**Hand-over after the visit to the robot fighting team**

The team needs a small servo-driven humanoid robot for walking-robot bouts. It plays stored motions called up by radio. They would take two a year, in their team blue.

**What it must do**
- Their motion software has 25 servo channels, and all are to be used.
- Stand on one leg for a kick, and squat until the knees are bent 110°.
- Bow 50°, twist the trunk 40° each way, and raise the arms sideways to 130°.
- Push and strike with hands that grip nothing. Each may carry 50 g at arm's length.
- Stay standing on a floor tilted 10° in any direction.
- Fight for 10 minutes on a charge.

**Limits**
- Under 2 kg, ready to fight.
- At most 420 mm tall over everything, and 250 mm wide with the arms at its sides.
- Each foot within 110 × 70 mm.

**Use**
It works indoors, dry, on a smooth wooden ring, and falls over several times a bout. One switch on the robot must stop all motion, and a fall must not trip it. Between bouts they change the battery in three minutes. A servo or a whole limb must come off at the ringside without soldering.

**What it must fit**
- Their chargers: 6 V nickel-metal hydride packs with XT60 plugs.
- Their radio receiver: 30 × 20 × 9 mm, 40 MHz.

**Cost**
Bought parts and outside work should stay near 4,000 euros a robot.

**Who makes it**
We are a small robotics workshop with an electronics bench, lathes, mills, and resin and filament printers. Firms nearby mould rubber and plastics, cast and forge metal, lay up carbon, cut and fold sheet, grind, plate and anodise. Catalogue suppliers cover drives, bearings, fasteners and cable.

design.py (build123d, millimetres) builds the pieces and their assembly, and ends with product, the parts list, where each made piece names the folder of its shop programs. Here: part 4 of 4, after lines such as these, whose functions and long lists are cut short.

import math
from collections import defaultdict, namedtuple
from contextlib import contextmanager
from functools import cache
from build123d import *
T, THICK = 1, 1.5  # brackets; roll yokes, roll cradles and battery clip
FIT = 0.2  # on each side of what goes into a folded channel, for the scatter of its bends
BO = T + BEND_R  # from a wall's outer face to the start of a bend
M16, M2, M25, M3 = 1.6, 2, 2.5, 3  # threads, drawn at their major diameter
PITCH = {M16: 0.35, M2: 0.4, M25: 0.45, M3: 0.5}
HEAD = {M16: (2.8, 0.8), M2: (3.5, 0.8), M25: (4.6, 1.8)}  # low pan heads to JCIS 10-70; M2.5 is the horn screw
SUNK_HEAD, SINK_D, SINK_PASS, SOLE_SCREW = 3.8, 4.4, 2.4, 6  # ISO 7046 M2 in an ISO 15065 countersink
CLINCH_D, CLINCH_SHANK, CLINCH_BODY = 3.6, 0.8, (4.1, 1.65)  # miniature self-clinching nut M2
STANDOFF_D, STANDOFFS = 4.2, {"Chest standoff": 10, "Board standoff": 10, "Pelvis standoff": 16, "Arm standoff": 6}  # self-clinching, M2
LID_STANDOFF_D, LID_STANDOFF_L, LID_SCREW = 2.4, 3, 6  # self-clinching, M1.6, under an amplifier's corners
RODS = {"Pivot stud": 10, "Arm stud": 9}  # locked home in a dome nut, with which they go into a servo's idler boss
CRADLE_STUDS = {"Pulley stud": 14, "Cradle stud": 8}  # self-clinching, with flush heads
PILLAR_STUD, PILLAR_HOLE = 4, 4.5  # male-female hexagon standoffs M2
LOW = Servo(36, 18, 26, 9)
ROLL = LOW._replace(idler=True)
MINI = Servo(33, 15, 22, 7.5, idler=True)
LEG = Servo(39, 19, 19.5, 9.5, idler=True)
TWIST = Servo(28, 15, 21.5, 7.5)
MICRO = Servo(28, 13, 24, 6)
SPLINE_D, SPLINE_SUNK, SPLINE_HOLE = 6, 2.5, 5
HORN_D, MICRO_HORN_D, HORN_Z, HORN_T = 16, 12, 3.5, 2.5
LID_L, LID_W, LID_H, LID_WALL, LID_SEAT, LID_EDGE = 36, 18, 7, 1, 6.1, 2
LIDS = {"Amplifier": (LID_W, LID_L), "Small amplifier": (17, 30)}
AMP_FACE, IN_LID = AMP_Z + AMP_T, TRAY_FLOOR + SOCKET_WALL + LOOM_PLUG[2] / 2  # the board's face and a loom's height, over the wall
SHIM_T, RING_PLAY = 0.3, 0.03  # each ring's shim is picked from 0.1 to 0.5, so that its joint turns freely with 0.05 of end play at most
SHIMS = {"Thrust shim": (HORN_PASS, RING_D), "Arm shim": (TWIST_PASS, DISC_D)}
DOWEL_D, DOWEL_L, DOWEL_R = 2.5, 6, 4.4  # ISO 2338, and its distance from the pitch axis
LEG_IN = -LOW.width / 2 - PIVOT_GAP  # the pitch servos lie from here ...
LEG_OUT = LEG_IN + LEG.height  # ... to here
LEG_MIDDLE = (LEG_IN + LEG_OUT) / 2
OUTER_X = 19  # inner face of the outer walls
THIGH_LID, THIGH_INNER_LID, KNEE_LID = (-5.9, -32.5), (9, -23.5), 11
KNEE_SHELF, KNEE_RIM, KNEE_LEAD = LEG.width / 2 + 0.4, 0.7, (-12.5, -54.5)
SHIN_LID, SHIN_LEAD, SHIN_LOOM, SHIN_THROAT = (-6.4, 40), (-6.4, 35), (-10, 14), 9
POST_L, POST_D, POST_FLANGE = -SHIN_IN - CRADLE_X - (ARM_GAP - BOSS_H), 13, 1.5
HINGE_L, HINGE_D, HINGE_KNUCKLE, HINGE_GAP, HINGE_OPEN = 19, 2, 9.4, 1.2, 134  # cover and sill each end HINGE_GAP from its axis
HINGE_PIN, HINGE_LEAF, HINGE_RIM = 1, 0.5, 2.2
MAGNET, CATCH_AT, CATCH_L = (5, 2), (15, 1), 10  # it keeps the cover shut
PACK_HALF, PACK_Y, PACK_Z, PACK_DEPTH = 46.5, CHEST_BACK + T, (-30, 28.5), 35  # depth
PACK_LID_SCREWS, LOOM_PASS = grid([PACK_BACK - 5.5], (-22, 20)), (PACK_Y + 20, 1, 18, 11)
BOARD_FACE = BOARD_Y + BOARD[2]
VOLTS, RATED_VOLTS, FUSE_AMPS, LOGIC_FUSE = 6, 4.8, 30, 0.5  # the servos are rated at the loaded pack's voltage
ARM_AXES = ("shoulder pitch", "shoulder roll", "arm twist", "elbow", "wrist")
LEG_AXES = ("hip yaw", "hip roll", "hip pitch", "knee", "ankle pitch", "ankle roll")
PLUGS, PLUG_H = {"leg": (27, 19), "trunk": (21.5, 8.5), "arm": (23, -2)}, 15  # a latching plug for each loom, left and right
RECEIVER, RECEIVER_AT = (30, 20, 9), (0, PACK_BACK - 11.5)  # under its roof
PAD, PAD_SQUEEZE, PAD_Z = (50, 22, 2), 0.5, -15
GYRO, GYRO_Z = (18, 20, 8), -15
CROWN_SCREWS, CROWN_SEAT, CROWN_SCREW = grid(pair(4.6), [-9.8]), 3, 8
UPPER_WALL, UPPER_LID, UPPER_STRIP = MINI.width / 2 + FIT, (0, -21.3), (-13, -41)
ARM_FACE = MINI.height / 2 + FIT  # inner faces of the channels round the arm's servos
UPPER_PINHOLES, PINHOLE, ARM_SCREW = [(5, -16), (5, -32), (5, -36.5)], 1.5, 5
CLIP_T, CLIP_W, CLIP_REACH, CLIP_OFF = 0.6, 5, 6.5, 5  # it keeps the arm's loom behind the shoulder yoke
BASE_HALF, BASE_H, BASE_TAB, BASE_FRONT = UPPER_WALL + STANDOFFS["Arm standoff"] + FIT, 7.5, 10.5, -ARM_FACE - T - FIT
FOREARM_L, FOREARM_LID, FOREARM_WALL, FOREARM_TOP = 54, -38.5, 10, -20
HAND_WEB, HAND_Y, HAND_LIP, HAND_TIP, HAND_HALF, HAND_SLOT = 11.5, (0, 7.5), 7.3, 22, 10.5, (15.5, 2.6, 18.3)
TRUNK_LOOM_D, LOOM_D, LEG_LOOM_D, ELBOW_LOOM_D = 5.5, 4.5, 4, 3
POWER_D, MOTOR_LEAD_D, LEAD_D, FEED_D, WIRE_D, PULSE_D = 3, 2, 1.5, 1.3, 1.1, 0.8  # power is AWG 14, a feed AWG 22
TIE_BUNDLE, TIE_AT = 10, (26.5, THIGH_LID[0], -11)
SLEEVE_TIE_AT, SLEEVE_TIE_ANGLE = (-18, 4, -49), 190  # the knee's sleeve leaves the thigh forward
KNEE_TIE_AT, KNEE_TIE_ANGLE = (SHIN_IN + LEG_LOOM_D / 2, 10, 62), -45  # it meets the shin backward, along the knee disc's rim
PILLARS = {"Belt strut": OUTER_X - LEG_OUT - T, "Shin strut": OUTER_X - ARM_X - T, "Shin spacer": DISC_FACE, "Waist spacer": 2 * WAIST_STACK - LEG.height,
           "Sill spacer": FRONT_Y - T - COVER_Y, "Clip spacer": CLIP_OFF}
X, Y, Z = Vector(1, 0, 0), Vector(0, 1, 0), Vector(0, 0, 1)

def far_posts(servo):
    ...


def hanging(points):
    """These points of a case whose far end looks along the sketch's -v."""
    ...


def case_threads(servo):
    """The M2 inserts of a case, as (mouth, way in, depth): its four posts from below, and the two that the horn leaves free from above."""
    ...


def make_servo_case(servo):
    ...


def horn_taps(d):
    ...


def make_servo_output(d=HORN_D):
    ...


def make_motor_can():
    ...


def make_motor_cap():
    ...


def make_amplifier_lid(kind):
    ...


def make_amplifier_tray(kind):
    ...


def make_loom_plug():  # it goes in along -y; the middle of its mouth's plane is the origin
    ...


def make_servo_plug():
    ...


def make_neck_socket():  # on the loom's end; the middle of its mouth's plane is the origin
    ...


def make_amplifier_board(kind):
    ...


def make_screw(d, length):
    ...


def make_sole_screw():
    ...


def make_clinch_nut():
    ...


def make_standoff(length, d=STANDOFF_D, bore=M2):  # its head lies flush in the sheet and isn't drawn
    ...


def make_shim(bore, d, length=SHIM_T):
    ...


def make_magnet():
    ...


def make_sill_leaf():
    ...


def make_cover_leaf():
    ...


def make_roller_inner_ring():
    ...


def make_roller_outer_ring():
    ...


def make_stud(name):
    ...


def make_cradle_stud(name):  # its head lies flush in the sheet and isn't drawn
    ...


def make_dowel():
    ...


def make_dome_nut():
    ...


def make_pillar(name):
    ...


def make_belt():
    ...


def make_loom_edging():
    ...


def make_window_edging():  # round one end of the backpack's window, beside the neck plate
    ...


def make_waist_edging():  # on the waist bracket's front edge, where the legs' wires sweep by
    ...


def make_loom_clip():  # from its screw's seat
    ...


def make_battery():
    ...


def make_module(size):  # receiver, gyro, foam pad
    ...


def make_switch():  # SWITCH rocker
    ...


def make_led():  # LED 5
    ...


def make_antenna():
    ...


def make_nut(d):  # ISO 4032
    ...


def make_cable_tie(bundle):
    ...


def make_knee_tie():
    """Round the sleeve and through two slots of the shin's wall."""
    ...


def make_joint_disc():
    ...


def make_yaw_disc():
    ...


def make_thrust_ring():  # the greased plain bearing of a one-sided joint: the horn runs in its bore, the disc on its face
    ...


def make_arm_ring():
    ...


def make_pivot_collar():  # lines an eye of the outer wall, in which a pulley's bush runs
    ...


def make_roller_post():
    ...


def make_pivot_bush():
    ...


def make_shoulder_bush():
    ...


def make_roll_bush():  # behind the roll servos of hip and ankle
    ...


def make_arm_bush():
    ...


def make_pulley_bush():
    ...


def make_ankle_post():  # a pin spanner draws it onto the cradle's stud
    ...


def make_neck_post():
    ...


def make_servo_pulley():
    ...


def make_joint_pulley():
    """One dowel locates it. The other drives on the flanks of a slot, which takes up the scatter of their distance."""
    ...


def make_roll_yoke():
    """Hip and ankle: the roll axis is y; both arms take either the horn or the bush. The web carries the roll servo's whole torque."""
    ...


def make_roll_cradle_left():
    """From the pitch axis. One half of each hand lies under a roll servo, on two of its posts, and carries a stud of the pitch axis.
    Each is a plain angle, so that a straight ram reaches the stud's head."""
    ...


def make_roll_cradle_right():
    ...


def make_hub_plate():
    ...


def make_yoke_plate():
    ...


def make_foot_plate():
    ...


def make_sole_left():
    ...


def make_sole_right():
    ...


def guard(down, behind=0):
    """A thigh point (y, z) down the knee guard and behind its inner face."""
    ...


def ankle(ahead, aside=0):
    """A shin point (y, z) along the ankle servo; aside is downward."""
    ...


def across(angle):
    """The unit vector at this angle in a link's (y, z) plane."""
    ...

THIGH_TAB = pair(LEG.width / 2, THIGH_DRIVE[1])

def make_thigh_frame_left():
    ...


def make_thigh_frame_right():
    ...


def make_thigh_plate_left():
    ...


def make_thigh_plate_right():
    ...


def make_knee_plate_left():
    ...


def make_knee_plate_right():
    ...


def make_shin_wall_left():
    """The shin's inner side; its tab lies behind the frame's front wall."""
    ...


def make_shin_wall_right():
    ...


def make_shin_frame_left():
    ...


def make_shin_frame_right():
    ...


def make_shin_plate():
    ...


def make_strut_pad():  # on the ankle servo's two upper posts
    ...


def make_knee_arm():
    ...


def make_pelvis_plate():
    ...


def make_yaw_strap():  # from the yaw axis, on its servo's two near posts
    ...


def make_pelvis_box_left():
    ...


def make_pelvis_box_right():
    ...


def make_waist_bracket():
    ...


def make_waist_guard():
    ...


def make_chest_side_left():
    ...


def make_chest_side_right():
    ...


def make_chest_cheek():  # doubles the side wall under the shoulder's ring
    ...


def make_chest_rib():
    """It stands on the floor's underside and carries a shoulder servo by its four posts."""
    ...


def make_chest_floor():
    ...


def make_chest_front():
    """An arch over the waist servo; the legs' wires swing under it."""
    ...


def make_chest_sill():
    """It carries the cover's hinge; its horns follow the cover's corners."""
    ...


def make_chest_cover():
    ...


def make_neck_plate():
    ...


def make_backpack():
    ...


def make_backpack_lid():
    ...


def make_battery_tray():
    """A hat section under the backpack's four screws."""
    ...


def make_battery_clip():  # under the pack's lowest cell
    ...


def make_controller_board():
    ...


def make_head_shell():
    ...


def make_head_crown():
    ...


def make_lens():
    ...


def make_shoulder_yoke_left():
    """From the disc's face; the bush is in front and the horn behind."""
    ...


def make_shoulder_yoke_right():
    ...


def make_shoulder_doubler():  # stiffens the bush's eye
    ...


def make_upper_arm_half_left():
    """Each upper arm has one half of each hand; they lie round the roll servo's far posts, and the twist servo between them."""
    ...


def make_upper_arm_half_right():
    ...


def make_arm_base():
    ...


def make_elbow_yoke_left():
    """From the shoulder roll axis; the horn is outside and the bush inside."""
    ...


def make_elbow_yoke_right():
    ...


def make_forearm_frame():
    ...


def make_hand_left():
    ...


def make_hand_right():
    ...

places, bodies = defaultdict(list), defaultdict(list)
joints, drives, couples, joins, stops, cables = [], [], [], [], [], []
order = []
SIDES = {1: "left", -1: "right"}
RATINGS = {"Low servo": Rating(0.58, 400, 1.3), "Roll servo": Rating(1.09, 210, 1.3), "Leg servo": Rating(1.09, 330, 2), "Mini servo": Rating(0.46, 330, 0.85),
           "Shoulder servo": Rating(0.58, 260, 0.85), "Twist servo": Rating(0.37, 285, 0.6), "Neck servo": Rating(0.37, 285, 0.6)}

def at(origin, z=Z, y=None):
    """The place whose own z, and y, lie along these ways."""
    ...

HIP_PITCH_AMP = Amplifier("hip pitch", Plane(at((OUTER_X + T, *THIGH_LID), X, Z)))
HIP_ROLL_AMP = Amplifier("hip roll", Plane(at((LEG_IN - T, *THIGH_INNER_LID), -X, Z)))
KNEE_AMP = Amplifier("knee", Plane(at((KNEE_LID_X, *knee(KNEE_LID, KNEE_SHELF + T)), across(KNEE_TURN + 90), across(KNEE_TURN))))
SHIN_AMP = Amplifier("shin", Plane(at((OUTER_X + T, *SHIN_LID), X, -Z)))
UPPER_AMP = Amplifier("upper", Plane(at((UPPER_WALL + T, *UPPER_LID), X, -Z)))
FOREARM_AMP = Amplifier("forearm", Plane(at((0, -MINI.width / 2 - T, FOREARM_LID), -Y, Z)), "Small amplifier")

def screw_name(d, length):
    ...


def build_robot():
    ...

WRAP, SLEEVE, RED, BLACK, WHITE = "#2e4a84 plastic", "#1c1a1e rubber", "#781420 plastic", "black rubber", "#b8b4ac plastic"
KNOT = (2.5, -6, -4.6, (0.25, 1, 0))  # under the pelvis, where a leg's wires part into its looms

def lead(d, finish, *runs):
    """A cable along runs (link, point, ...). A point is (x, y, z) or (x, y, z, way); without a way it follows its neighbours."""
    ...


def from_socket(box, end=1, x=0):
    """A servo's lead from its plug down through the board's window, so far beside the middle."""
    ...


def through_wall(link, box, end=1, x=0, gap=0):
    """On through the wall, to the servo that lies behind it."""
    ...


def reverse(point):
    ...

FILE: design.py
def wire_leg(pelvis, thigh, shin, block, foot_block):
    """A leg comes off its looms by three plugs on the thigh."""
    inner, foot = LEG_IN - T - IN_LID, (29.4, -2.5, -48)
    # the short loom to the hip pitch amplifier, the long one on to the knee
    lead(LEG_LOOM_D, WRAP, (pelvis, KNOT, (15, 11, -5.2), (30, 14, -4.4, X), (49, 11, -7), (58.5, 4, -15)), (thigh, (27.5, -4.5, 0), thigh.plug(HIP_PITCH_AMP)))
    lead(LEG_LOOM_D, WRAP, (pelvis, KNOT, (12.5, 13.5, -6), (30, 18.4, -4.4, X), (53, 15, -5.5), (64, 6, -14)),
         (thigh, (32.3, -2.5, 0), (29.2, THIGH_LID[0], TIE_AT[2], (-0.03, 0, -1)), (*foot, -Z)))
    # knee: in behind the guard and out through its window
    lead(2, RED, (thigh, (*foot, -Z), (23, -5, -55.5), (LEG_OUT + T, *KNEE_LEAD, -X), (0, *guard(7, 2)), (LEG_MIDDLE, *guard(11, -0.9)),
                  (LEG_MIDDLE, *guard(17, -4.5)), thigh.plug(KNEE_AMP)))
    through_wall(thigh, KNEE_AMP, gap=KNEE_SHELF - LEG.width / 2)
    # hip pitch: amplifier to motor
    lead(MOTOR_LEAD_D, RED, (thigh, *from_socket(HIP_PITCH_AMP), (15, -6.5, -31), (8, -7.5, -29.3, -X), (2, -9, THIGH_TAB[1], (-1, 0, -0.8))))
    # hip roll; its lead bows for the hip's pitch. Its feed bows back for the leg's full swing outward
    y = THIGH_INNER_LID[0]
    sag = [(*KNOT[:3], (0.3, 0.5, -0.8)), (2, 21, -11.5), (6.5, 23.5, -17), (15, 18, -21)] if pelvis.s < 0 else [KNOT, (11, 16.5, -6.5), (16, 20, -14.5)]
    lead(MOTOR_LEAD_D, RED, (pelvis, *sag), (thigh, (inner + 1, y + 0.5, 3), thigh.plug(HIP_ROLL_AMP)))
    x = (LEG_IN - LOW.width / 2) / 2
    lead(MOTOR_LEAD_D, RED, (thigh, *from_socket(HIP_ROLL_AMP), (x, y - 5, -24.5, -Y), (x, -6, -25.5), (x, -11, -19)),
         (block, (-LOW.width / 2, -8, -8, (0.8, 0.3, 1))))
    # ankle pitch and roll: four wires, sleeved from the tie under the thigh's amplifier to the hole in the shin's wall. The 88 mm between the ties
    # lie in one round bow, which winds round the knee's disc and keeps a radius of 14 mm or more from the straight knee to the full bend
    high, low = (*SLEEVE_TIE_AT, across(SLEEVE_TIE_ANGLE)), (13.8, SHIN_LOOM[0] - 1, 22, -Z)
    lead(2, SLEEVE, (thigh, reverse(thigh.plug(HIP_ROLL_AMP, -1)), high))
    lead(LEG_LOOM_D, SLEEVE, (thigh, high, (-19, -10.2, -52.7, (-0.1, -0.9, -0.4)), (-20.8, -21, -62.3, (-0.1, -0.45, -0.9)),
                              (-21.5, -21, -76.4, (0, 0.45, -0.9)), (-20.5, -10.2, -85.7, (0.1, 0.9, -0.35)), (-19.5, 4.3, -87.6, Y)),
         (shin, (*KNEE_TIE_AT, across(KNEE_TIE_ANGLE)), (-19.4, 13.7, 53, -Z), (-18.8, 10, 44, (0.1, -0.7, -0.7)), (-16.5, 1.5, 38), (-8, -11, 34.2),
          (4, -13, 34.8), (12, -13.5, 31.5), low))
    lead(2, SLEEVE, (shin, low, (OUTER_X + T / 2, *SHIN_LOOM, X), shin.plug(SHIN_AMP)))
    y, z = SHIN_LEAD
    lead(MOTOR_LEAD_D, RED, (shin, *from_socket(SHIN_AMP, 1, -1.1), (OUTER_X + 1.5, y + 1.1, z + 2, (-1, 0, -1)), (14, y + 1.5, z - 0.5),
                             (3, *ankle(8, LEG.width / 2), (-1, 0.3, 0.6))))
    # ankle roll: its slack for the pointed foot lies in a bow between the servo and the shin's inner wall
    lead(MOTOR_LEAD_D, RED, (shin, *from_socket(SHIN_AMP, -1, 1.1), (OUTER_X + 1.5, y - 1.1, z + 2, (-1, 0, -1)), (12, -8.5, 31), (0, -16.5, 29.5, -X),
                             (-12, -12, 29), (-17, -3, 24), (-18, -2, 14)),
         (foot_block, (-15.5, -7, 6.5), (-LOW.width / 2, -9.5, 4, (1, -0.2, -0.2))))
    ties = [thigh.place("Cable tie", at(TIE_AT, Z, X)), thigh.place("Sleeve tie", at(SLEEVE_TIE_AT, across(SLEEVE_TIE_ANGLE), -X)),
            shin.place("Knee tie", at(KNEE_TIE_AT, across(KNEE_TIE_ANGLE), -X))]
    order.append({"put": ties, "in_place": "tied"})
    joins.append([ties[2], shin.handed("Shin wall") + "-1", "tie"])


def wire_arm(chest, upper, lower, fore):
    """An arm comes off its loom by two plugs and the clip's screw."""
    wall, (u, v), (x, z) = MINI.width / 2, PLUGS["arm"], hanging(far_posts(MINI))[1]
    clip, fork = (x + CLIP_REACH, ARM_FACE + T + CLIP_OFF + CLIP_T + LOOM_D / 2, z, -Z), (13, 16.5, -39, (0.2, -0.35, -1))
    # over the shoulder and down behind its yoke, which never comes between loom and arm; a branch goes into the amplifier from below
    lead(LOOM_D, WRAP, (chest, (u, BOARD_FACE + PLUG_H + 2.5, v, X), (36, 64.5, -1), (PACK_HALF, LOOM_PASS[0], 0.5), (54, 49, 8), (59.5, 38.5, 20), (71, 30, 27.5),
                        (82.5, 26, 22.5)),
         (upper, (17.5, 24, 15), (12.8, 21.5, -2), clip, fork))
    lead(2, WRAP, (upper, fork, (17.3, 9.5, -45.5), (17.3, 2.5, -46), (BASE_HALF + T / 2, 0, -44.2, (-1, 0, 0.5)), upper.plug(UPPER_AMP, over=8)))
    through_wall(upper, UPPER_AMP, -1, 1.1, FIT)
    lead(MOTOR_LEAD_D, RED, (upper, *from_socket(UPPER_AMP, 1, -1.1), (UPPER_WALL + T, 1.1, -25, -Z), (wall, 1.1, -29, (-1, 0, -1))))
    # in a loop behind twist and elbow to the forearm amplifier, and on to both motors. The loop's slack, for a full twist with the elbow bent,
    # hangs behind the elbow servo
    loop = [(17.5, 15.5, -50), (16.5, 21, -59.5)] if chest.s > 0 else [(13.5, 17, -47.5), (5, 28, -61)]
    lead(ELBOW_LOOM_D, WRAP, (upper, fork, *loop), (lower, (2, 26, -71.5)),
         (fore, (-8.5, 19, -9), (-13.8, 4, -10), (-12.7, -7, -11.5), (-6, -11.5, -14), fore.plug(FOREARM_AMP)))
    for end, case in ((1, MINI.nose - MINI.length), (-1, MINI.length - MINI.nose - FOREARM_L)):
        x = 1.1 * end
        lead(MOTOR_LEAD_D, RED, (fore, *from_socket(FOREARM_AMP, end, -x), (x, -wall - T, FOREARM_LID + 3.5, Z), (x, -wall - T, -30, Z),
                                 (x, -4.5, -FOREARM_L / 2, Y), (x, -1, case, (0, 1, end))))


# ================================================================ the list of pieces
BLUE, DARK, PAINT = "#1c2468 anodised", "#0e1022 anodised", "#1c2468 paint"
SHEET, BAR, BRASS, ACETAL = "aluminium 5052-H32", "aluminium 6061-T6", "brass C360", "acetal (POM)"
MECHANISM = "robot servo for a separate amplifier"  # motor, gears and potentiometer on a five-wire lead
SCREWS = [(M16, 3), (M16, LID_SCREW), *[(M2, length) for length in (3, 4, 5, 6, 8, 9, 10)], (M25, 4), (M25, 14)]
# Screws, studs, standoffs and dome nuts take medium thread lock.


def made(material, finish, *names, **more):
    return {name: {"folder": name.lower().replace(" ", "_"), "material": material, "finish": finish, **more} for name in names}


def handed(*names):
    return [f"{name} {n}" for name in names for n in SIDES.values()]


def thread(d, start, end, male=False):
    return {"male": male, "d": d, "pitch": PITCH[d], "from": Vector(start), "to": Vector(end)}


def pan_screw(d, length, plated="nickel-plated steel", finish="zinc steel"):
    return {"bought": f"low pan head screw M{d:g}x{length:g}, cross recess, {plated}", "material": "steel", "finish": finish,
            "grams": round(0.0062 * (d * d * length + HEAD[d][0] ** 2 * HEAD[d][1]), 2), "threads": [thread(d, (0, 0, 0), (0, 0, -length), True)]}


def clinch_standoff(length, material, finish, d=STANDOFF_D, bore=M2):
    density = 0.0028 if finish == "aluminium" else 0.0078
    return {"bought": f"self-clinching standoff M{bore:g} x {length} for a {d} hole, through thread, {material}", "material": material, "finish": finish,
            "grams": round(density * math.pi / 4 * (d * d - bore * bore) * length, 2), "threads": [thread(bore, (0, 0, 0), (0, 0, length))]}


def sold_as(kind, size, feature):
    stall, speed, amps = RATINGS[kind]
    return f"{feature}, {size.length} x {size.width} x {size.height}, metal gears, 4.8 to 6 V, {stall} N m, {speed} deg/s, {amps} A at stall"


def servo_pieces(kind, size, grams, feature=MECHANISM, horn=HORN_D):
    horn_threads = [*[thread(M2, (x, y, HORN_Z), (x, y, HORN_Z - HORN_T)) for x, y in horn_taps(horn)],
                    thread(M25, (0, 0, HORN_Z), (0, 0, HORN_Z - SPLINE_HOLE))]
    return {f"{kind} case": {"bought": sold_as(kind, size, feature), "material": "pa6, glass-filled", "finish": "black plastic", "grams": grams,
                             "threads": [thread(M2, mouth, Vector(mouth) + way * depth) for mouth, way, depth in case_threads(size)]},
            f"{kind} output": {"bought": sold_as(kind, size, feature), "material": "aluminium", "finish": "black paint", "grams": 2, "threads": horn_threads}}


def amplifier_pieces(kind, tray_grams, lid_grams, board_grams):
    name = (f"two-channel servo amplifier for motors with a potentiometer, with sockets, in its box, {LIDS[kind][1]} x {LIDS[kind][0]} x {LID_H}, "
            "4.8 to 6 V, 2.5 A a channel")
    return {f"{kind} tray": {"bought": name, "material": "pa6, glass-filled", "finish": "black plastic", "grams": tray_grams},
            f"{kind} lid": {"bought": name, "material": "pa6, glass-filled", "finish": "black plastic", "grams": lid_grams},
            f"{kind} board": {"bought": name, "material": "FR4", "finish": "black plastic", "grams": board_grams}}  # the colour of its sockets


def pieces():
    open_motor = MECHANISM + ", with open motor"
    leg_servo = sold_as("Leg servo", LEG, open_motor)
    return {
        **made(SHEET, BLUE, "Pelvis plate", "Yaw strap", "Roll yoke", "Hub plate", "Waist bracket", "Waist guard", "Chest floor", "Chest rib", "Chest front",
               "Chest sill", "Chest cover", "Neck plate", "Backpack", "Backpack lid", "Battery tray", "Shoulder doubler", "Arm base", "Yoke plate", "Foot plate",
               *handed("Pelvis box", "Chest side", "Shoulder yoke", "Elbow yoke", "Upper arm half", "Thigh frame", "Thigh plate", "Knee plate")),
        **made(SHEET, DARK, "Chest cheek", "Battery clip", "Forearm frame", "Shin plate", "Knee arm", "Strut pad",
               *handed("Roll cradle", "Hand", "Shin frame", "Shin wall")),
        **made(SHEET, "#24211f anodised", *handed("Sole")),
        **made(BAR, "aluminium", "Joint disc", "Yaw disc", "Neck post", "Servo pulley", "Joint pulley", "Pulley bush", "Roller post"),
        **made(BAR, "aluminium", "Ankle post", threads=[thread(M2, (0, 0, 0), (0, 0, POST_L))]),
        "Knee disc": {"folder": "joint_disc", "material": BAR, "finish": DARK},
        **made(ACETAL, "#d8d8d4 plastic", "Thrust ring", "Arm ring"),
        "Shoulder ring": {"folder": "thrust_ring", "material": ACETAL, "finish": "black plastic"},
        **made(ACETAL, "black plastic", "Pivot collar"),
        **made(BRASS, "nickel", "Pivot bush", "Shoulder bush", "Roll bush", "Arm bush"),
        **made("resin", PAINT, "Head shell", "Head crown"),
        **made("acrylic", "clear", "Lens"),
        **made("FR4", "#10301c plastic", "Controller board"),
        **servo_pieces("Low servo", LOW, 37),
        **servo_pieces("Roll servo", ROLL, 38),  # the low servo's motor, geared down further
        **servo_pieces("Mini servo", MINI, 27),
        **servo_pieces("Shoulder servo", MINI, 27),  # the mini servo's likewise
        **servo_pieces("Twist servo", TWIST, 19, horn=MICRO_HORN_D),
        **servo_pieces("Neck servo", MICRO, 21, "hobby servo micro 23 g with lugs and amplifier", MICRO_HORN_D),
        **servo_pieces("Leg servo", LEG, 42, open_motor),
        "Leg servo motor": {"bought": leg_servo, "material": "steel", "finish": "chrome", "grams": 9.5},
        "Leg servo motor cap": {"bought": leg_servo, "material": "pom", "finish": "#d8d4c8 plastic", "grams": 0.5},
        **amplifier_pieces("Amplifier", 0.6, 1.7, 1.3),
        **amplifier_pieces("Small amplifier", 0.5, 1.4, 1),
        "Loom plug": {"bought": "keyed, latching crimp plug, 8 ways in two rows, 1.25 mm pitch, 2.8 A a contact", "material": "pa6", "finish": "black plastic",
                      "grams": 0.2},
        "Neck socket": {"bought": "keyed, latching cable socket for the 8-way loom plug, 1.25 mm pitch, 2.8 A a contact", "material": "pa6",
                        "finish": "black plastic", "grams": 0.3},
        "Servo plug": {"bought": "keyed crimp plug, 5 ways, 1.2 mm pitch, 2.5 A a contact", "material": "pa6", "finish": "black plastic", "grams": 0.08},
        "Belt": {"bought": "timing belt 3GT, 6 wide, endless, 135 long, 45 teeth", "material": "rubber", "finish": "black rubber", "grams": 2},
        "Battery": {"bought": "NiMH battery pack 6 V 1500 mAh, five high-rate 2/3 A cells, 15 A continuous and 30 A peak, with a bimetal cut-out at 70 C, "
                              "leads and a keyed XT60 plug", "material": "steel", "finish": "black plastic", "grams": 122},
        "Battery pad": {"bought": "self-adhesive foam pad 50 x 22 x 2", "material": "foam", "finish": "black foam", "grams": 0.3},
        "Receiver": {"bought": "radio-control receiver 40 MHz, 3 to 6 V", "material": "ABS", "finish": "black plastic", "grams": 9},
        "Gyro": {"bought": "two-axis rate gyro module 3.3 V, on foam tape", "material": "ABS", "finish": "black plastic", "grams": 7},
        "Antenna": {"bought": "whip antenna 60 mm on an insulating M3 foot", "material": "steel", "finish": "black plastic", "grams": 1.2,
                    "threads": [thread(M3, (0, 0, 0), (0, 0, -5), True)]},
        "Antenna nut": {"bought": "ISO4032 M3"},
        **{f"Nut M{d:g}": {"bought": f"ISO4032 M{d:g}"} for d in (M16, M2)},
        **{name: {"bought": f"miniature flap hinge, stainless, {HINGE_L} long, three knuckles of {HINGE_D}, leaves {HINGE_LEAF} thick",
                  "material": "stainless steel", "finish": "chrome", "grams": grams} for name, grams in (("Sill leaf", 0.6), ("Cover leaf", 0.9))},
        "Catch magnet": {"bought": f"MAGNET {MAGNET[0]}x{MAGNET[1]}"},
        **{name: {"bought": f"precision shim ring {bore:g} x {d:g}, from a set of 0.1 to 0.5 in steps of 0.05", "material": "stainless steel", "finish": "steel",
                  "grams": round(0.0062 * (d * d - bore * bore) * SHIM_T, 2)} for name, (bore, d) in SHIMS.items()},
        "Clinch nut": {"bought": "miniature self-clinching nut M2 for a 3.6 hole in 1 mm sheet", "material": "stainless steel", "finish": "steel",
                       "grams": 0.18, "threads": [thread(M2, (0, 0, -CLINCH_SHANK), (0, 0, CLINCH_BODY[1]))]},
        **{name: clinch_standoff(length, "aluminium 7075", "aluminium") for name, length in STANDOFFS.items()},
        "Catch standoff": clinch_standoff(CATCH_L, "steel", "zinc steel"),
        "Lid standoff": clinch_standoff(LID_STANDOFF_L, "stainless steel", "steel", LID_STANDOFF_D, M16),
        **{name: {"bought": f"male-female hexagon standoff M2 x {length:g} + {PILLAR_STUD}, 4 across flats, aluminium", "material": "aluminium",
                  "finish": "aluminium", "grams": round(0.038 * length, 2),
                  "threads": [thread(M2, (0, 0, 0), (0, 0, -PILLAR_STUD), True), thread(M2, (0, 0, length), (0, 0, length - PILLAR_HOLE))]}
           for name, length in PILLARS.items()},
        **{name: {"bought": f"STUD M2x{length}"} for name, length in CRADLE_STUDS.items()},
        **{name: {"bought": f"ROD M2x{length}"} for name, length in RODS.items()},
        "Pulley dowel": {"bought": f"ISO2338 {DOWEL_D}x{DOWEL_L}"},
        **dict.fromkeys(("Roller inner ring", "Roller outer ring"), {"bought": "BEARING 624"}),
        **{name: {"bought": f"soft grommet edging for 1 mm sheet, cut to {length} mm", "material": "rubber", "finish": "black rubber",
                  "grams": round(0.003 * length, 2)} for name, length in (("Loom edging", 49), ("Window edging", 20), ("Waist edging", 29))},
        "Loom clip": {"bought": f"nylon P-clip for a {LOOM_D} mm loom, {CLIP_W} wide, M2", "material": "pa6", "finish": "black plastic", "grams": 0.1},
        "Sole screw": {"bought": f"countersunk screw M2x{SOLE_SCREW}, cross recess, ISO 7046", "material": "steel", "finish": "zinc steel", "grams": 0.15,
                       "threads": [thread(M2, (0, 0, (M2 - SINK_D) / 2), (0, 0, -SOLE_SCREW), True)]},
        **dict.fromkeys(("Cable tie", "Sleeve tie", "Knee tie"), {"bought": "nylon cable tie 2.5 x 100, black", "material": "pa6", "finish": "black plastic",
                                                                  "grams": 0.2, "flexible": True}),
        "Main switch": {"bought": "SWITCH rocker"},
        "Eye LED": {"bought": "LED 5", "finish": "#4060ff plastic"},
        "Crown screw": {"bought": f"thread-forming pan head screw for plastics 2 x {CROWN_SCREW}", "material": "steel", "finish": "zinc steel", "grams": 0.22,
                        "threads": [{**thread(M2, (0, 0, 0), (0, 0, -CROWN_SCREW), True), "pitch": -0.9}]},
        "Dome nut": {"bought": "DIN1587 M2", "finish": "chrome"},
        "Arm screw": pan_screw(M2, ARM_SCREW, "black-plated steel", "blackened steel"),
        **{screw_name(d, length): pan_screw(d, length) for d, length in SCREWS},
    }


def pose(axes, **sides):
    return {f"{n} {axis}": angle for n, angles in sides.items() for axis, angle in zip(axes, angles)}


def stance(left, right, waist=(0, 0), neck=0):
    return {**pose(LEG_AXES, left=left, right=right), "waist pitch": waist[0], "waist yaw": waist[1], "neck": neck}


STAND, SQUAT, HANG, FISTS = (0, 0, 0, 0, 0, 0), (0, 4, 24, 48, 24, 4), (0, 0, 0, 0, 0), (35, 8, 25, 70, 25)
ON_ONE_LEG = (-8, 6, 16, 24, 8, -8)  # the trunk leans over the standing hip, and the pelvis stands back over the ankle

SHOW = [{"light": True, "seconds": 0.3},
        {"move": {**stance(STAND, STAND, (28, 0)), **pose(ARM_AXES, left=(20, 0, 0, 0, 0), right=(20, 0, 0, 0, 0))}, "seconds": 0.8},  # the bow
        {"move": {**stance(SQUAT, SQUAT), **pose(ARM_AXES, left=FISTS, right=FISTS)}, "seconds": 0.8},
        {"move": {**stance(SQUAT, SQUAT, (5, 30), -25), **pose(ARM_AXES, right=(85, 5, 70, -25, 0))}, "seconds": 0.6},  # right jab, turning the fist
        {"move": {**stance(SQUAT, SQUAT, (0, -30), 45), **pose(ARM_AXES, left=(0, 85, -45, -25, -40), right=FISTS)}, "seconds": 0.8},  # left side strike
        {"move": {**stance((0, 10, 8, 16, 8, 10), (0, -10, 12, 24, 12, -10)), **pose(ARM_AXES, left=(0, 5, 0, 60, 0), right=(0, 75, 0, -20, 0))},
         "seconds": 0.8},
        {"move": stance((15, -6, 55, 85, 30, 6), ON_ONE_LEG, (-8, 0)), "seconds": 0.7},
        {"move": stance((10, -6, 55, 15, -15, 6), ON_ONE_LEG, (-15, 0)), "seconds": 0.5},  # the kick
        {"move": {**stance(STAND, STAND), **pose(ARM_AXES, left=HANG, right=HANG)}, "seconds": 0.9}]


def copies(name, piece):
    return [place * piece for place in places[name]]


if __name__ == "__main__":
    hands = build_robot()
    assembly = Compound(children=[
        *copies("Pelvis plate", make_pelvis_plate()),  # Pelvis plate
        *copies("Yaw strap", make_yaw_strap()),  # Yaw strap
        *copies("Roll yoke", make_roll_yoke()),  # Roll yoke
        *copies("Roll cradle left", make_roll_cradle_left()),  # Roll cradle left
        *copies("Roll cradle right", make_roll_cradle_right()),  # Roll cradle right
        *copies("Hub plate", make_hub_plate()),  # Hub plate
        *copies("Waist bracket", make_waist_bracket()),  # Waist bracket
        *copies("Waist guard", make_waist_guard()),  # Waist guard
        *copies("Chest floor", make_chest_floor()),  # Chest floor
        *copies("Chest rib", make_chest_rib()),  # Chest rib
        *copies("Chest front", make_chest_front()),  # Chest front
        *copies("Chest sill", make_chest_sill()),  # Chest sill
        *copies("Chest cheek", make_chest_cheek()),  # Chest cheek
        *copies("Chest cover", make_chest_cover()),  # Chest cover
        *copies("Neck plate", make_neck_plate()),  # Neck plate
        *copies("Backpack", make_backpack()),  # Backpack
        *copies("Backpack lid", make_backpack_lid()),  # Backpack lid
        *copies("Battery tray", make_battery_tray()),  # Battery tray
        *copies("Battery clip", make_battery_clip()),  # Battery clip
        *copies("Shoulder doubler", make_shoulder_doubler()),  # Shoulder doubler
        *copies("Arm base", make_arm_base()),  # Arm base
        *copies("Yoke plate", make_yoke_plate()),  # Yoke plate
        *copies("Foot plate", make_foot_plate()),  # Foot plate
        *copies("Pelvis box left", make_pelvis_box_left()),  # Pelvis box left
        *copies("Pelvis box right", make_pelvis_box_right()),  # Pelvis box right
        *copies("Chest side left", make_chest_side_left()),  # Chest side left
        *copies("Chest side right", make_chest_side_right()),  # Chest side right
        *copies("Shoulder yoke left", make_shoulder_yoke_left()),  # Shoulder yoke left
        *copies("Shoulder yoke right", make_shoulder_yoke_right()),  # Shoulder yoke right
        *copies("Elbow yoke left", make_elbow_yoke_left()),  # Elbow yoke left
        *copies("Elbow yoke right", make_elbow_yoke_right()),  # Elbow yoke right
        *copies("Upper arm half left", make_upper_arm_half_left()),  # Upper arm half left
        *copies("Upper arm half right", make_upper_arm_half_right()),  # Upper arm half right
        *copies("Thigh frame left", make_thigh_frame_left()),  # Thigh frame left
        *copies("Thigh frame right", make_thigh_frame_right()),  # Thigh frame right
        *copies("Thigh plate left", make_thigh_plate_left()),  # Thigh plate left
        *copies("Thigh plate right", make_thigh_plate_right()),  # Thigh plate right
        *copies("Knee plate left", make_knee_plate_left()),  # Knee plate left
        *copies("Knee plate right", make_knee_plate_right()),  # Knee plate right
        *copies("Forearm frame", make_forearm_frame()),  # Forearm frame
        *copies("Shin plate", make_shin_plate()),  # Shin plate
        *copies("Knee arm", make_knee_arm()),  # Knee arm
        *copies("Strut pad", make_strut_pad()),  # Strut pad
        *copies("Hand left", make_hand_left()),  # Hand left
        *copies("Hand right", make_hand_right()),  # Hand right
        *copies("Shin frame left", make_shin_frame_left()),  # Shin frame left
        *copies("Shin frame right", make_shin_frame_right()),  # Shin frame right
        *copies("Shin wall left", make_shin_wall_left()),  # Shin wall left
        *copies("Shin wall right", make_shin_wall_right()),  # Shin wall right
        *copies("Sole left", make_sole_left()),  # Sole left
        *copies("Sole right", make_sole_right()),  # Sole right
        *copies("Joint disc", make_joint_disc()),  # Joint disc
        *copies("Yaw disc", make_yaw_disc()),  # Yaw disc
        *copies("Neck post", make_neck_post()),  # Neck post
        *copies("Servo pulley", make_servo_pulley()),  # Servo pulley
        *copies("Joint pulley", make_joint_pulley()),  # Joint pulley
        *copies("Ankle post", make_ankle_post()),  # Ankle post
        *copies("Knee disc", make_joint_disc()),  # Knee disc
        *copies("Thrust ring", make_thrust_ring()),  # Thrust ring
        *copies("Arm ring", make_arm_ring()),  # Arm ring
        *copies("Shoulder ring", make_thrust_ring()),  # Shoulder ring
        *copies("Pivot collar", make_pivot_collar()),  # Pivot collar
        *copies("Pivot bush", make_pivot_bush()),  # Pivot bush
        *copies("Shoulder bush", make_shoulder_bush()),  # Shoulder bush
        *copies("Roll bush", make_roll_bush()),  # Roll bush
        *copies("Arm bush", make_arm_bush()),  # Arm bush
        *copies("Pulley bush", make_pulley_bush()),  # Pulley bush
        *copies("Roller post", make_roller_post()),  # Roller post
        *copies("Head shell", make_head_shell()),  # Head shell
        *copies("Head crown", make_head_crown()),  # Head crown
        *copies("Lens", make_lens()),  # Lens
        *copies("Controller board", make_controller_board()),  # Controller board
        *copies("Low servo case", make_servo_case(LOW)),  # Low servo case
        *copies("Low servo output", make_servo_output()),  # Low servo output
        *copies("Roll servo case", make_servo_case(ROLL)),  # Roll servo case
        *copies("Roll servo output", make_servo_output()),  # Roll servo output
        *copies("Mini servo case", make_servo_case(MINI)),  # Mini servo case
        *copies("Mini servo output", make_servo_output()),  # Mini servo output
        *copies("Shoulder servo case", make_servo_case(MINI)),  # Shoulder servo case
        *copies("Shoulder servo output", make_servo_output()),  # Shoulder servo output
        *copies("Twist servo case", make_servo_case(TWIST)),  # Twist servo case
        *copies("Twist servo output", make_servo_output(MICRO_HORN_D)),  # Twist servo output
        *copies("Neck servo case", make_servo_case(MICRO)),  # Neck servo case
        *copies("Neck servo output", make_servo_output(MICRO_HORN_D)),  # Neck servo output
        *copies("Leg servo case", make_servo_case(LEG)),  # Leg servo case
        *copies("Leg servo output", make_servo_output()),  # Leg servo output
        *copies("Leg servo motor", make_motor_can()),  # Leg servo motor
        *copies("Leg servo motor cap", make_motor_cap()),  # Leg servo motor cap
        *copies("Amplifier tray", make_amplifier_tray("Amplifier")),  # Amplifier tray
        *copies("Amplifier lid", make_amplifier_lid("Amplifier")),  # Amplifier lid
        *copies("Amplifier board", make_amplifier_board("Amplifier")),  # Amplifier board
        *copies("Small amplifier tray", make_amplifier_tray("Small amplifier")),  # Small amplifier tray
        *copies("Small amplifier lid", make_amplifier_lid("Small amplifier")),  # Small amplifier lid
        *copies("Small amplifier board", make_amplifier_board("Small amplifier")),  # Small amplifier board
        *copies("Loom plug", make_loom_plug()),  # Loom plug
        *copies("Neck socket", make_neck_socket()),  # Neck socket
        *copies("Servo plug", make_servo_plug()),  # Servo plug
        *copies("Belt", make_belt()),  # Belt
        *copies("Battery", make_battery()),  # Battery
        *copies("Battery pad", make_module(PAD)),  # Battery pad
        *copies("Receiver", make_module(RECEIVER)),  # Receiver
        *copies("Gyro", make_module(GYRO)),  # Gyro
        *copies("Antenna", make_antenna()),  # Antenna
        *copies("Antenna nut", make_nut(M3)),  # Antenna nut
        *copies("Nut M1.6", make_nut(M16)),  # Nut M1.6
        *copies("Nut M2", make_nut(M2)),  # Nut M2
        *copies("Sill leaf", make_sill_leaf()),  # Sill leaf
        *copies("Cover leaf", make_cover_leaf()),  # Cover leaf
        *copies("Catch magnet", make_magnet()),  # Catch magnet
        *copies("Thrust shim", make_shim(*SHIMS["Thrust shim"])),  # Thrust shim
        *copies("Arm shim", make_shim(*SHIMS["Arm shim"])),  # Arm shim
        *copies("Clinch nut", make_clinch_nut()),  # Clinch nut
        *copies("Chest standoff", make_standoff(STANDOFFS["Chest standoff"])),  # Chest standoff
        *copies("Board standoff", make_standoff(STANDOFFS["Board standoff"])),  # Board standoff
        *copies("Pelvis standoff", make_standoff(STANDOFFS["Pelvis standoff"])),  # Pelvis standoff
        *copies("Arm standoff", make_standoff(STANDOFFS["Arm standoff"])),  # Arm standoff
        *copies("Catch standoff", make_standoff(CATCH_L)),  # Catch standoff
        *copies("Lid standoff", make_standoff(LID_STANDOFF_L, LID_STANDOFF_D, M16)),  # Lid standoff
        *copies("Belt strut", make_pillar("Belt strut")),  # Belt strut
        *copies("Shin strut", make_pillar("Shin strut")),  # Shin strut
        *copies("Shin spacer", make_pillar("Shin spacer")),  # Shin spacer
        *copies("Waist spacer", make_pillar("Waist spacer")),  # Waist spacer
        *copies("Sill spacer", make_pillar("Sill spacer")),  # Sill spacer
        *copies("Clip spacer", make_pillar("Clip spacer")),  # Clip spacer
        *copies("Roller inner ring", make_roller_inner_ring()),  # Roller inner ring
        *copies("Roller outer ring", make_roller_outer_ring()),  # Roller outer ring
        *copies("Loom edging", make_loom_edging()),  # Loom edging
        *copies("Window edging", make_window_edging()),  # Window edging
        *copies("Waist edging", make_waist_edging()),  # Waist edging
        *copies("Loom clip", make_loom_clip()),  # Loom clip
        *copies("Sole screw", make_sole_screw()),  # Sole screw
        *copies("Cable tie", make_cable_tie(TIE_BUNDLE)),  # Cable tie
        *copies("Sleeve tie", make_cable_tie(LEG_LOOM_D)),  # Sleeve tie
        *copies("Knee tie", make_knee_tie()),  # Knee tie
        *copies("Main switch", make_switch()),  # Main switch
        *copies("Eye LED", make_led()),  # Eye LED
        *copies("Crown screw", make_screw(M2, CROWN_SCREW)),  # Crown screw
        *copies("Arm screw", make_screw(M2, ARM_SCREW)),  # Arm screw
        *copies("Pivot stud", make_stud("Pivot stud")),  # Pivot stud
        *copies("Arm stud", make_stud("Arm stud")),  # Arm stud
        *copies("Pulley stud", make_cradle_stud("Pulley stud")),  # Pulley stud
        *copies("Cradle stud", make_cradle_stud("Cradle stud")),  # Cradle stud
        *copies("Pulley dowel", make_dowel()),  # Pulley dowel
        *copies("Dome nut", make_dome_nut()),  # Dome nut
        *copies("Screw M1.6x3", make_screw(M16, 3)),  # Screw M1.6x3
        *copies("Screw M1.6x6", make_screw(M16, LID_SCREW)),  # Screw M1.6x6
        *copies("Screw M2x3", make_screw(M2, 3)),  # Screw M2x3
        *copies("Screw M2x4", make_screw(M2, 4)),  # Screw M2x4
        *copies("Screw M2x5", make_screw(M2, 5)),  # Screw M2x5
        *copies("Screw M2x6", make_screw(M2, 6)),  # Screw M2x6
        *copies("Screw M2x8", make_screw(M2, 8)),  # Screw M2x8
        *copies("Screw M2x9", make_screw(M2, 9)),  # Screw M2x9
        *copies("Screw M2x10", make_screw(M2, 10)),  # Screw M2x10
        *copies("Screw M2.5x4", make_screw(M25, 4)),  # Screw M2.5x4
        *copies("Screw M2.5x14", make_screw(M25, 14)),  # Screw M2.5x14
    ])
    product = {
        "name": "Blue ROBO-ONE biped",
        "yearly": 2,
        "pieces": pieces(),
        "bodies": dict(bodies),
        "joins": joins,
        "joints": joints,
        "stops": stops,
        "couples": couples,
        "drives": drives,
        "tools": [{"on": hand.handed("Hand") + "-1", "at": hand.point((0, -BO, -HAND_TIP)), "payload_kg": 0.05} for hand in hands],
        "balances": True,
        # Servo rail: the NiMH pack gives 6 V through its cut-out, the XT60 plug, the 30 A fuse and two MOSFETs. Their gates hang on the main switch,
        # which is also the stop. Walking takes about 6 A; the stall currents add up to 32.6 A at 4.8 V, of which the pack's 70 milliohm let 27 A flow.
        # Each loom has its own fuse and a keyed, latching plug: legs 10 A (8.6 at stall), left trunk 7 A (5.9), right trunk and arms 4 A (3.2).
        # A diode across the rail blows the fuse if a pack is wired backwards. The pack is charged through its plug, out of the robot.
        # Logic rail: 3.3 V, 0.06 A for controller, receiver and gyro. It has a 0.5 A fuse and a MOSFET of its own on the main switch, then 2.2 ohm
        # (2.5 A of inrush at most), a diode, a store of 440 uF and a low-dropout regulator; it holds with the pack at 3.9 V, and through a dip of 14 ms.
        # Each amplifier drives one or two servos by five wires (motor and potentiometer), drawn as one lead, simplified. There are no brakes.
        # Each of these leads ends in a keyed plug under the amplifier's lid. Each loom has a keyed, latching plug at every amplifier, with supply and
        # ground on two contacts each (5.6 A; the inner thigh's passes 4.6 at stall). Every hole and window on a loom's way passes its plugs,
        # so the harness is made up on the bench, and a limb, the backpack or a servo comes off without a soldering iron.
        # Pulses of 0.6 to 2.4 ms give 180 degrees. The red sleeves hold 17 wires on the left and 16 on the right, of the leg's and the trunk's plug.
        #   Arm plug, 6 wires: blue arm loom, with a branch to the upper arm's amplifier (shoulder roll, arm twist), on to the forearm's (elbow, wrist).
        #   Trunk plug, two pairs of feeds and 4 or 3 pulses: red lead to the chest amplifier (shoulder pitch; on the left also waist yaw),
        #   wires beside the waist to the pelvis amplifier (hip yaw; on the left also waist pitch), and on the right a black lead to the socket
        #   on the neck plate, which takes the neck servo's latching plug.
        #   Leg plug, two pairs of feeds and 5 pulses: bare behind the waist guard to the knot under the pelvis. From there one pair serves
        #   hip pitch (short blue loom, outer thigh amplifier) and knee (long blue loom and red lead, knee amplifier), the other
        #   hip roll (red lead, inner thigh amplifier) and, on by the black sleeve, the shin amplifier (ankle pitch, ankle roll).
        # Gyro: two analogue inputs, black lead with the right sleeve. Receiver: one pulse input; white wire to the antenna.
        # Eye LED: transistor output, two wires on a plug.
        "cables": cables,
        "order": order,
        "show": SHOW,
        "spec": {"grams": 1540, "volts": VOLTS},
    }
